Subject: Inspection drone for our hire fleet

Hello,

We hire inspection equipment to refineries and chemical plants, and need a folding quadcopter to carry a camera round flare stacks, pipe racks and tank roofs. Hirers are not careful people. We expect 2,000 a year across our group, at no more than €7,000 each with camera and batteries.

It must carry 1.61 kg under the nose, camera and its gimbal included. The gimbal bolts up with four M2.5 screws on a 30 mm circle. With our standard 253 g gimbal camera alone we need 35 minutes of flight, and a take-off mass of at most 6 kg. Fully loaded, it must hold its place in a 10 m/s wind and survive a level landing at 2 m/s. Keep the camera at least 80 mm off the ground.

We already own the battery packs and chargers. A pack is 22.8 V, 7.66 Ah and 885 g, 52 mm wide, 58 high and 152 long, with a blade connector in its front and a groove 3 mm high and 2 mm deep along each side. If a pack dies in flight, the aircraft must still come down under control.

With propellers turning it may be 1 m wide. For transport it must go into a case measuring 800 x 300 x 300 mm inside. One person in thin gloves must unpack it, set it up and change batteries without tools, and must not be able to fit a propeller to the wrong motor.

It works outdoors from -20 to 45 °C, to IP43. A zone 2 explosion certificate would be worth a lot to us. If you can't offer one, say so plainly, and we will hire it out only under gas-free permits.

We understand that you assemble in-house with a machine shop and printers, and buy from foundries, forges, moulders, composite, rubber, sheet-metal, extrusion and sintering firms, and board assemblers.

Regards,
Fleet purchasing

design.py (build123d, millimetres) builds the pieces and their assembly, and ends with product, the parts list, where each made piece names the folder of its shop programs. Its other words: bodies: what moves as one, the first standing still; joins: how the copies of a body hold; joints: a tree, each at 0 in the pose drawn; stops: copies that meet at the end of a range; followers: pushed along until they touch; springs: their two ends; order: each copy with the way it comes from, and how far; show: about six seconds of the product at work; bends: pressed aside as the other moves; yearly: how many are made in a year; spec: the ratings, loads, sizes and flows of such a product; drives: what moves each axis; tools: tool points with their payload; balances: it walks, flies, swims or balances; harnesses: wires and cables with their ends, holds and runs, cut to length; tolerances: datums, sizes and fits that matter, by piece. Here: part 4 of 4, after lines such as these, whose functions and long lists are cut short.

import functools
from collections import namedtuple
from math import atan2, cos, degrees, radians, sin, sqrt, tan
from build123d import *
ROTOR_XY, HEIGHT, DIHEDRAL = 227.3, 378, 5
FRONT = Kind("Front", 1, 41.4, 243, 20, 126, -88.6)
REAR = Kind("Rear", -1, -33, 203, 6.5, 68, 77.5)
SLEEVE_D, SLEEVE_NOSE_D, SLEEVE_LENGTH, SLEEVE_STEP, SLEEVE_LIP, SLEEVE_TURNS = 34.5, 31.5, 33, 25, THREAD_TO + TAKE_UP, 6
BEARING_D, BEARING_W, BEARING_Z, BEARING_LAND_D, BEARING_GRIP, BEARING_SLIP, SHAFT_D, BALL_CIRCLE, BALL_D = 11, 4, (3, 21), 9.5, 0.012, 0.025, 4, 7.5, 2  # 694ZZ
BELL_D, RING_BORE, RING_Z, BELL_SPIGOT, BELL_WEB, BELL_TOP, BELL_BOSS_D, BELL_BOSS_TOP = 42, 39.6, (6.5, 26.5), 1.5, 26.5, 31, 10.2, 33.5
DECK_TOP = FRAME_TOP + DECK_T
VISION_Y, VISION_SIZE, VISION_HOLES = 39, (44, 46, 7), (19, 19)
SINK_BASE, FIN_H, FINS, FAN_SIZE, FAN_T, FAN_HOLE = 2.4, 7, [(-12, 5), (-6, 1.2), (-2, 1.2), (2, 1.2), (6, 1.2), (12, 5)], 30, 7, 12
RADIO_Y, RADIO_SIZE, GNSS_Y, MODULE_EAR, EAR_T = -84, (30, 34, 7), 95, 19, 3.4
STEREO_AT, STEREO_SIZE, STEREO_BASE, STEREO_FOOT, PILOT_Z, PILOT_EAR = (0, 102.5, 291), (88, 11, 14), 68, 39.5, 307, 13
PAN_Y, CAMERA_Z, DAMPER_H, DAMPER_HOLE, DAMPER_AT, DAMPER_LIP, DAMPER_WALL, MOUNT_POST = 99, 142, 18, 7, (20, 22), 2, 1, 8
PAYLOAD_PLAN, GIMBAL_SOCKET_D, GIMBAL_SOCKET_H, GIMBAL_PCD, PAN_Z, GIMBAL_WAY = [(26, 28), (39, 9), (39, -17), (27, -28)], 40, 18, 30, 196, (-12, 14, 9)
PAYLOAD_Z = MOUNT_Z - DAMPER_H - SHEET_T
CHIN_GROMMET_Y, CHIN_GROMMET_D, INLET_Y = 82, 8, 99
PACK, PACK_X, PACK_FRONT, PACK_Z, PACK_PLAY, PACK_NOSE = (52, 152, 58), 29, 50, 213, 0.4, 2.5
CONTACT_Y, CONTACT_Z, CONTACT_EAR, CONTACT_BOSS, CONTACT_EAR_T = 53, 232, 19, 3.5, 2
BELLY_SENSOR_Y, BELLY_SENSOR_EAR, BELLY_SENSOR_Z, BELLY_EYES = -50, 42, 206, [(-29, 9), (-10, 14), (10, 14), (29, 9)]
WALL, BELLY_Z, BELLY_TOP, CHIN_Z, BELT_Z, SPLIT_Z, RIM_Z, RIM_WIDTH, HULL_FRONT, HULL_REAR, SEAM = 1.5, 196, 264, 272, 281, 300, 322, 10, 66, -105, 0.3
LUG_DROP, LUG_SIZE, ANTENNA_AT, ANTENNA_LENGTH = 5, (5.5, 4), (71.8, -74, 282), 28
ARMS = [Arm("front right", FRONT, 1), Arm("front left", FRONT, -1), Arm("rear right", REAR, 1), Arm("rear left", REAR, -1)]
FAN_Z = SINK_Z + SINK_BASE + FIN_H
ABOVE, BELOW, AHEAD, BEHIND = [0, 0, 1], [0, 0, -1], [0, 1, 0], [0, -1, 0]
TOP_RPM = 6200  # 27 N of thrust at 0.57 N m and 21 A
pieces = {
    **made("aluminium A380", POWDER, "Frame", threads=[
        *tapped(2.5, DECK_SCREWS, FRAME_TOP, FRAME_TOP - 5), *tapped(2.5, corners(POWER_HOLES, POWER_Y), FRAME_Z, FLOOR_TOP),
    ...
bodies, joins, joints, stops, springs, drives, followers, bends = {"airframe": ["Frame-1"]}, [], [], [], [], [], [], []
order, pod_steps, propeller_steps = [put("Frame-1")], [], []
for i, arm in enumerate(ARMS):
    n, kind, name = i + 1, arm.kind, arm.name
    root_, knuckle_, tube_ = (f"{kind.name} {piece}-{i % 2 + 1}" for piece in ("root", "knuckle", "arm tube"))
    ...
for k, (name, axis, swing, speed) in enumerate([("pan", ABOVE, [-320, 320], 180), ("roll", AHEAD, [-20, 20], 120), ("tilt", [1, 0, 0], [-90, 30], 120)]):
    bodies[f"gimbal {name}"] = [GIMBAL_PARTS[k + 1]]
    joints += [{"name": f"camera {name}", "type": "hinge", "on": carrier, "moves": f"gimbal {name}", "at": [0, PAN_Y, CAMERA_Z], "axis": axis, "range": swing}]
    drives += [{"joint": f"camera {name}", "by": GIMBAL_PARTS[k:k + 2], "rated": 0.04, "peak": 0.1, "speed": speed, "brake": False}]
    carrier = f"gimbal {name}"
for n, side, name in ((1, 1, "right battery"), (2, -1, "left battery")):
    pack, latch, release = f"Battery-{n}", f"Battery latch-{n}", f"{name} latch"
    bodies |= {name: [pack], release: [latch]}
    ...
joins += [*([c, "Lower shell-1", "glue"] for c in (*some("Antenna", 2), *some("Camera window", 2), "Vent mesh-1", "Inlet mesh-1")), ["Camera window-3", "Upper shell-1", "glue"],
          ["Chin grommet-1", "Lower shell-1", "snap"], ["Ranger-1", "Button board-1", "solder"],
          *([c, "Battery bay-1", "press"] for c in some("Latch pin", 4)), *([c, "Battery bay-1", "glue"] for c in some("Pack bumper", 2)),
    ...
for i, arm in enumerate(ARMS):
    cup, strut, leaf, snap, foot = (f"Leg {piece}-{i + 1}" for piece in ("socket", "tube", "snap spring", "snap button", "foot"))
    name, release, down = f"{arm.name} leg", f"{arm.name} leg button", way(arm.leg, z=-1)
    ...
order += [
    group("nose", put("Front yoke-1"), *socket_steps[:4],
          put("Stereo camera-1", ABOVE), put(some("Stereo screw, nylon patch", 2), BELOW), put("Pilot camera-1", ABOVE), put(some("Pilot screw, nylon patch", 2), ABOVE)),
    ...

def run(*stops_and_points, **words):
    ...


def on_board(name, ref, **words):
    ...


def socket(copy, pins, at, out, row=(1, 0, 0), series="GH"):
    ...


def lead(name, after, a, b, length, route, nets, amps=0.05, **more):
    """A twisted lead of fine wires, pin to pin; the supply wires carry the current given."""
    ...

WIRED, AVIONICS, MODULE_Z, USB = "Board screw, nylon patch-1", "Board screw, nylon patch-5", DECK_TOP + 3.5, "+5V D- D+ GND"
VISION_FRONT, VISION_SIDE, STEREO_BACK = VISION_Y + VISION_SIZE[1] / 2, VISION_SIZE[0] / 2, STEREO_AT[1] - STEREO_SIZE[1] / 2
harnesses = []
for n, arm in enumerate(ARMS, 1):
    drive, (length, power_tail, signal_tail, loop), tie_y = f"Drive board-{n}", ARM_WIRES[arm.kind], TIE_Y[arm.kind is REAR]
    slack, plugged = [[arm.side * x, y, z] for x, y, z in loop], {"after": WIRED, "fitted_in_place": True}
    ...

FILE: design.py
for n, side in ((1, 1), (2, -1)):
    contact = [side * PACK_X, CONTACT_Y + 5, CONTACT_Z + 7]
    harnesses += [
        {"name": f"Battery {n}", "after": WIRED, "runs": [run("pack", 85, (side * 18, 58, 256), (side * 8, 56, 274), (side * 9, 46, 290), "board")],
         "ends": {"pack": {"on": f"Blade connector-{n}", "by": "lead", "at": contact, "out": ABOVE, "row": [1, 0, 0], "pitch": 5}, "board": on_board("Power board-1", f"J{n}", keyed="by a label; either pack may take either socket")},
         "wires": [["GND", "pack.1", "board.1", "AWG12 silicone black", 35], [f"PACK{n}", "pack.2", "board.2", "AWG12 silicone red", 35]]},  # loaded hover on one pack at the budgeted mass; at 6.66 kg it is 40 A
        lead(f"Pack key {n}", WIRED, {"on": f"Blade connector-{n}", "by": "lead", "at": [side * (PACK_X + 11), *contact[1:]], "out": ABOVE, "row": [1, 0, 0], "pitch": 1.5},
             on_board("Power board-1", f"J{n + 12}", keyed="by the lead's length"), 130, [(side * 37, 58, 264), (side * 22, 49, 276), (side * 10, 41, 281), (side * 22, 24, 302)], f"KEY GND_PACK{n} DATA{n} GND_PACK{n}"),
        {"name": f"Antenna {n}", "after": "Belly screw-1", "runs": [run("antenna", 78, (side * 60, -77, 314), (side * 50, -80, 322), (side * 30, -84, 329), "radio")],
         "ends": {"antenna": {"on": f"Antenna-{n}", "by": "lead", "at": [side * (ANTENNA_AT[0] - 1), ANTENNA_AT[1], ANTENNA_AT[2] + ANTENNA_LENGTH / 2], "out": ABOVE},
                  "radio": {"on": "Radio-1", "by": "U.FL", "at": [side * 10, RADIO_Y, DECK_TOP + RADIO_SIZE[2]], "out": ABOVE, "exit": [side, 0, 0]}},
         "cables": [{"kind": "coax", "d": 1.13, "from": "antenna", "to": "radio", "amps": 0.1}]}]
harnesses += [
    lead("Flight supply", AVIONICS, on_board("Power board-1", "J11"), on_board("Flight board-1", "J1"), 60, [(-5, -54, 320), (-5, -48, 341)], "+5V GND VSENSE MOTOR1 MOTOR2 MOTOR3 MOTOR4 KEY DATA1 DATA2", 0.8),
    {"name": "Vision supply", "after": AVIONICS, "runs": [run("a", 50, (-1, -16, 308), (-5, 6, 315), "b", cover="twisted")],
     "ends": {"a": on_board("Power board-1", "J12"), "b": socket("Vision processor-1", 2, (-5, VISION_Y - VISION_SIZE[1] / 2, MODULE_Z), BEHIND, series="XA")},
     "wires": [["+12V", "a.1", "b.1", "AWG24 silicone red", 1.9], ["GND", "a.2", "b.2", "AWG24 silicone black", 1.9]]},
    lead("Video", AVIONICS, socket("Vision processor-1", 5, (-VISION_SIDE, VISION_Y - 8, MODULE_Z), [-1, 0, 0], AHEAD, "SH"),
         socket("Radio-1", 5, (-RADIO_SIZE[0] / 2, RADIO_Y + 11, MODULE_Z), [-1, 0, 0], AHEAD, "SH"), 120, [(-33, 18, 326), (-31, -21, 326), (-29, -60, 326)], "TX+ TX- RX+ RX- GND"),
    lead("Satellite", AVIONICS, on_board("Flight board-1", "J2"), socket("Satellite receiver-1", 6, (-15, GNSS_Y - 8.5, MODULE_Z - 0.5), [-1, 0, 0], AHEAD), 115,
         [(-21, -6, 341), (-24, 20, 338), (-27, 70, 327)], "+5V GNSS_TX GNSS_RX SCL SDA GND", 0.06),
    lead("Vision link", AVIONICS, on_board("Flight board-1", "J3"), socket("Vision processor-1", 3, (VISION_SIDE, VISION_Y - 8, MODULE_Z), [1, 0, 0], AHEAD), 60,
         [(21, -4, 341), (30, 23, 333)], "VISION_TX VISION_RX GND"),
    lead("Radio", AVIONICS, on_board("Flight board-1", "J4"), socket("Radio-1", 4, (9, RADIO_Y + RADIO_SIZE[1] / 2, MODULE_Z), AHEAD), 35, [(9, -47, 340), (9, -55, 328)], "+5V RADIO_TX RADIO_RX GND", 0.6),
    lead("Tail lights", AVIONICS, on_board("Flight board-1", "J6"), on_board("Tail light board-1", "J1"), 115, [(-20, -37, 340), (-20, -84, 334), (-3, -118, 328)], "+5V TAIL"),
    lead("Fan", AVIONICS, {"on": "Fan-1", "by": "lead", "at": [FAN_SIZE / 2, VISION_Y + 8, FAN_Z + 2], "out": [1, 0, 0], "row": AHEAD, "pitch": 1},
         socket("Vision processor-1", 2, (VISION_SIDE, VISION_Y + 8, MODULE_Z), [1, 0, 0], AHEAD), 33, [(32, VISION_Y + 8, 331)], "+5V GND", 0.12),
    lead("Belly sensor", AVIONICS, socket("Belly sensor-1", 4, (0, BELLY_SENSOR_Y + 12, BELLY_SENSOR_Z - 1), AHEAD), socket("Vision processor-1", 4, (5, VISION_Y - VISION_SIZE[1] / 2, MODULE_Z), BEHIND), 145,
         [(0, 34, 202), (0, 57, 212), "tape", 110, (0, 55, 280), (0, 48, 300), (5, 12, 311)], USB, 0.3,
         holds={"tape": {"by": "tape", "on": "Battery bay-1", "at": [0, CONTACT_Y + 0.8, 252], "along": ABOVE}}),
    lead("Stereo camera", AVIONICS, socket("Stereo camera-1", 4, (-14, STEREO_BACK, STEREO_AT[2]), BEHIND), socket("Vision processor-1", 4, (-8, VISION_FRONT, MODULE_Z), AHEAD), 55,
         [(-12, 80, 298), (-8, 76, 318)], USB, 0.6),
    lead("Pilot camera", "Pilot screw, nylon patch-1", socket("Pilot camera-1", 4, (4, STEREO_AT[1] - 9.5, PILOT_Z + 2), BEHIND), socket("Stereo camera-1", 4, (18, STEREO_BACK, STEREO_AT[2]), BEHIND), 34, [(12, 82, 300)], USB, 0.2),
    lead("Gimbal", "Payload screw, thread lock-1", socket("Gimbal base-1", 5, (0, PAN_Y + GIMBAL_WAY[0], PAYLOAD_Z), ABOVE),
         socket("Vision processor-1", 5, (4, VISION_FRONT, MODULE_Z), AHEAD) | {"after": "@payload", "fitted_in_place": True}, 92,
         [(0, CHIN_GROMMET_Y, CHIN_Z - 3), (0, CHIN_GROMMET_Y, CHIN_Z + 5), (0, 76, 316)], "+12V D- D+ SYNC GND", 0.75),
    lead("Button", AVIONICS, on_board("Flight board-1", "J5"), on_board("Button board-1", "J1"), 125, [(23, -34, 341), (23, -80, 338), (14, -104, 337), (0, -94, 340)], "+3V3 SCL SDA KEY GND"),
]


def rotors(turns, parked=False):
    """Parked blades lie fore and aft once the arms are folded."""
    return {f"{a.name} rotor": 360 * turns + parked * a.spin * a.side * (a.kind.fold - a.kind.heading - a.kind.blades - 90) for a in ARMS}


product = {
    "name": "Folding quadcopter drone for hazardous-area inspection",
    "yearly": 2000,  # trade equipment, built in series
    "pieces": pieces, "bodies": bodies, "joins": joins, "joints": joints, "stops": stops, "springs": springs, "followers": followers, "bends": bends,
    "drives": drives, "harnesses": harnesses, "order": order,
    "balances": True,
    "tolerances": {"Motor base": {"features": [{"at": [0, 0, z + BEARING_W / 2], "size": "JS6", "ra": 0.8} for z in BEARING_Z]},
                   **{f"Motor bell {hand}": {"features": [{"at": [0, 0, BELL_TOP], "size": "JS6"}]} for hand in ("CCW", "CW")},
                   "Motor shaft": {"features": [{"at": [SHAFT_D / 2, 0, BEARING_Z[1]], "size": "js5", "ra": 0.4}]}},
    "tools": [{"on": "Payload plate-1", "at": [0, PAN_Y, PAYLOAD_Z], "payload_kg": 1.61}],  # all that may hang here, the gimbal included
    "show": [{"move": {**rotors(6), "camera pan": 150, "camera tilt": -30}, "seconds": 1.3, "steady": True},
             {"move": {**rotors(14), "camera pan": -170, "camera roll": 15, "camera tilt": -90}, "seconds": 1.8, "steady": True},
             {"move": {**rotors(18, parked=True), "camera pan": 0, "camera roll": 0, "camera tilt": 0}, "seconds": 1.2, "steady": True},
             {"move": {f"{arm.name} lock": 360 * SLEEVE_TURNS for arm in ARMS}, "seconds": 0.6},
             *({"move": {f"{arm.name} fold": kind.fold for arm in ARMS if arm.kind is kind}, "seconds": 0.9} for kind in (REAR, FRONT))],
    # Nothing is flameproof
    "spec": {"grams": 4783, "size": [None, None, HEIGHT], "volts": 22.8, "watts": 560, "run_hours": 0.58, "ip": 43, "use": "outdoor", "celsius": [-20, 45], "rpm": TOP_RPM,
             "hot": {"Battery-1": 45, "Battery-2": 45}},  # the packs only warm themselves in frost
}
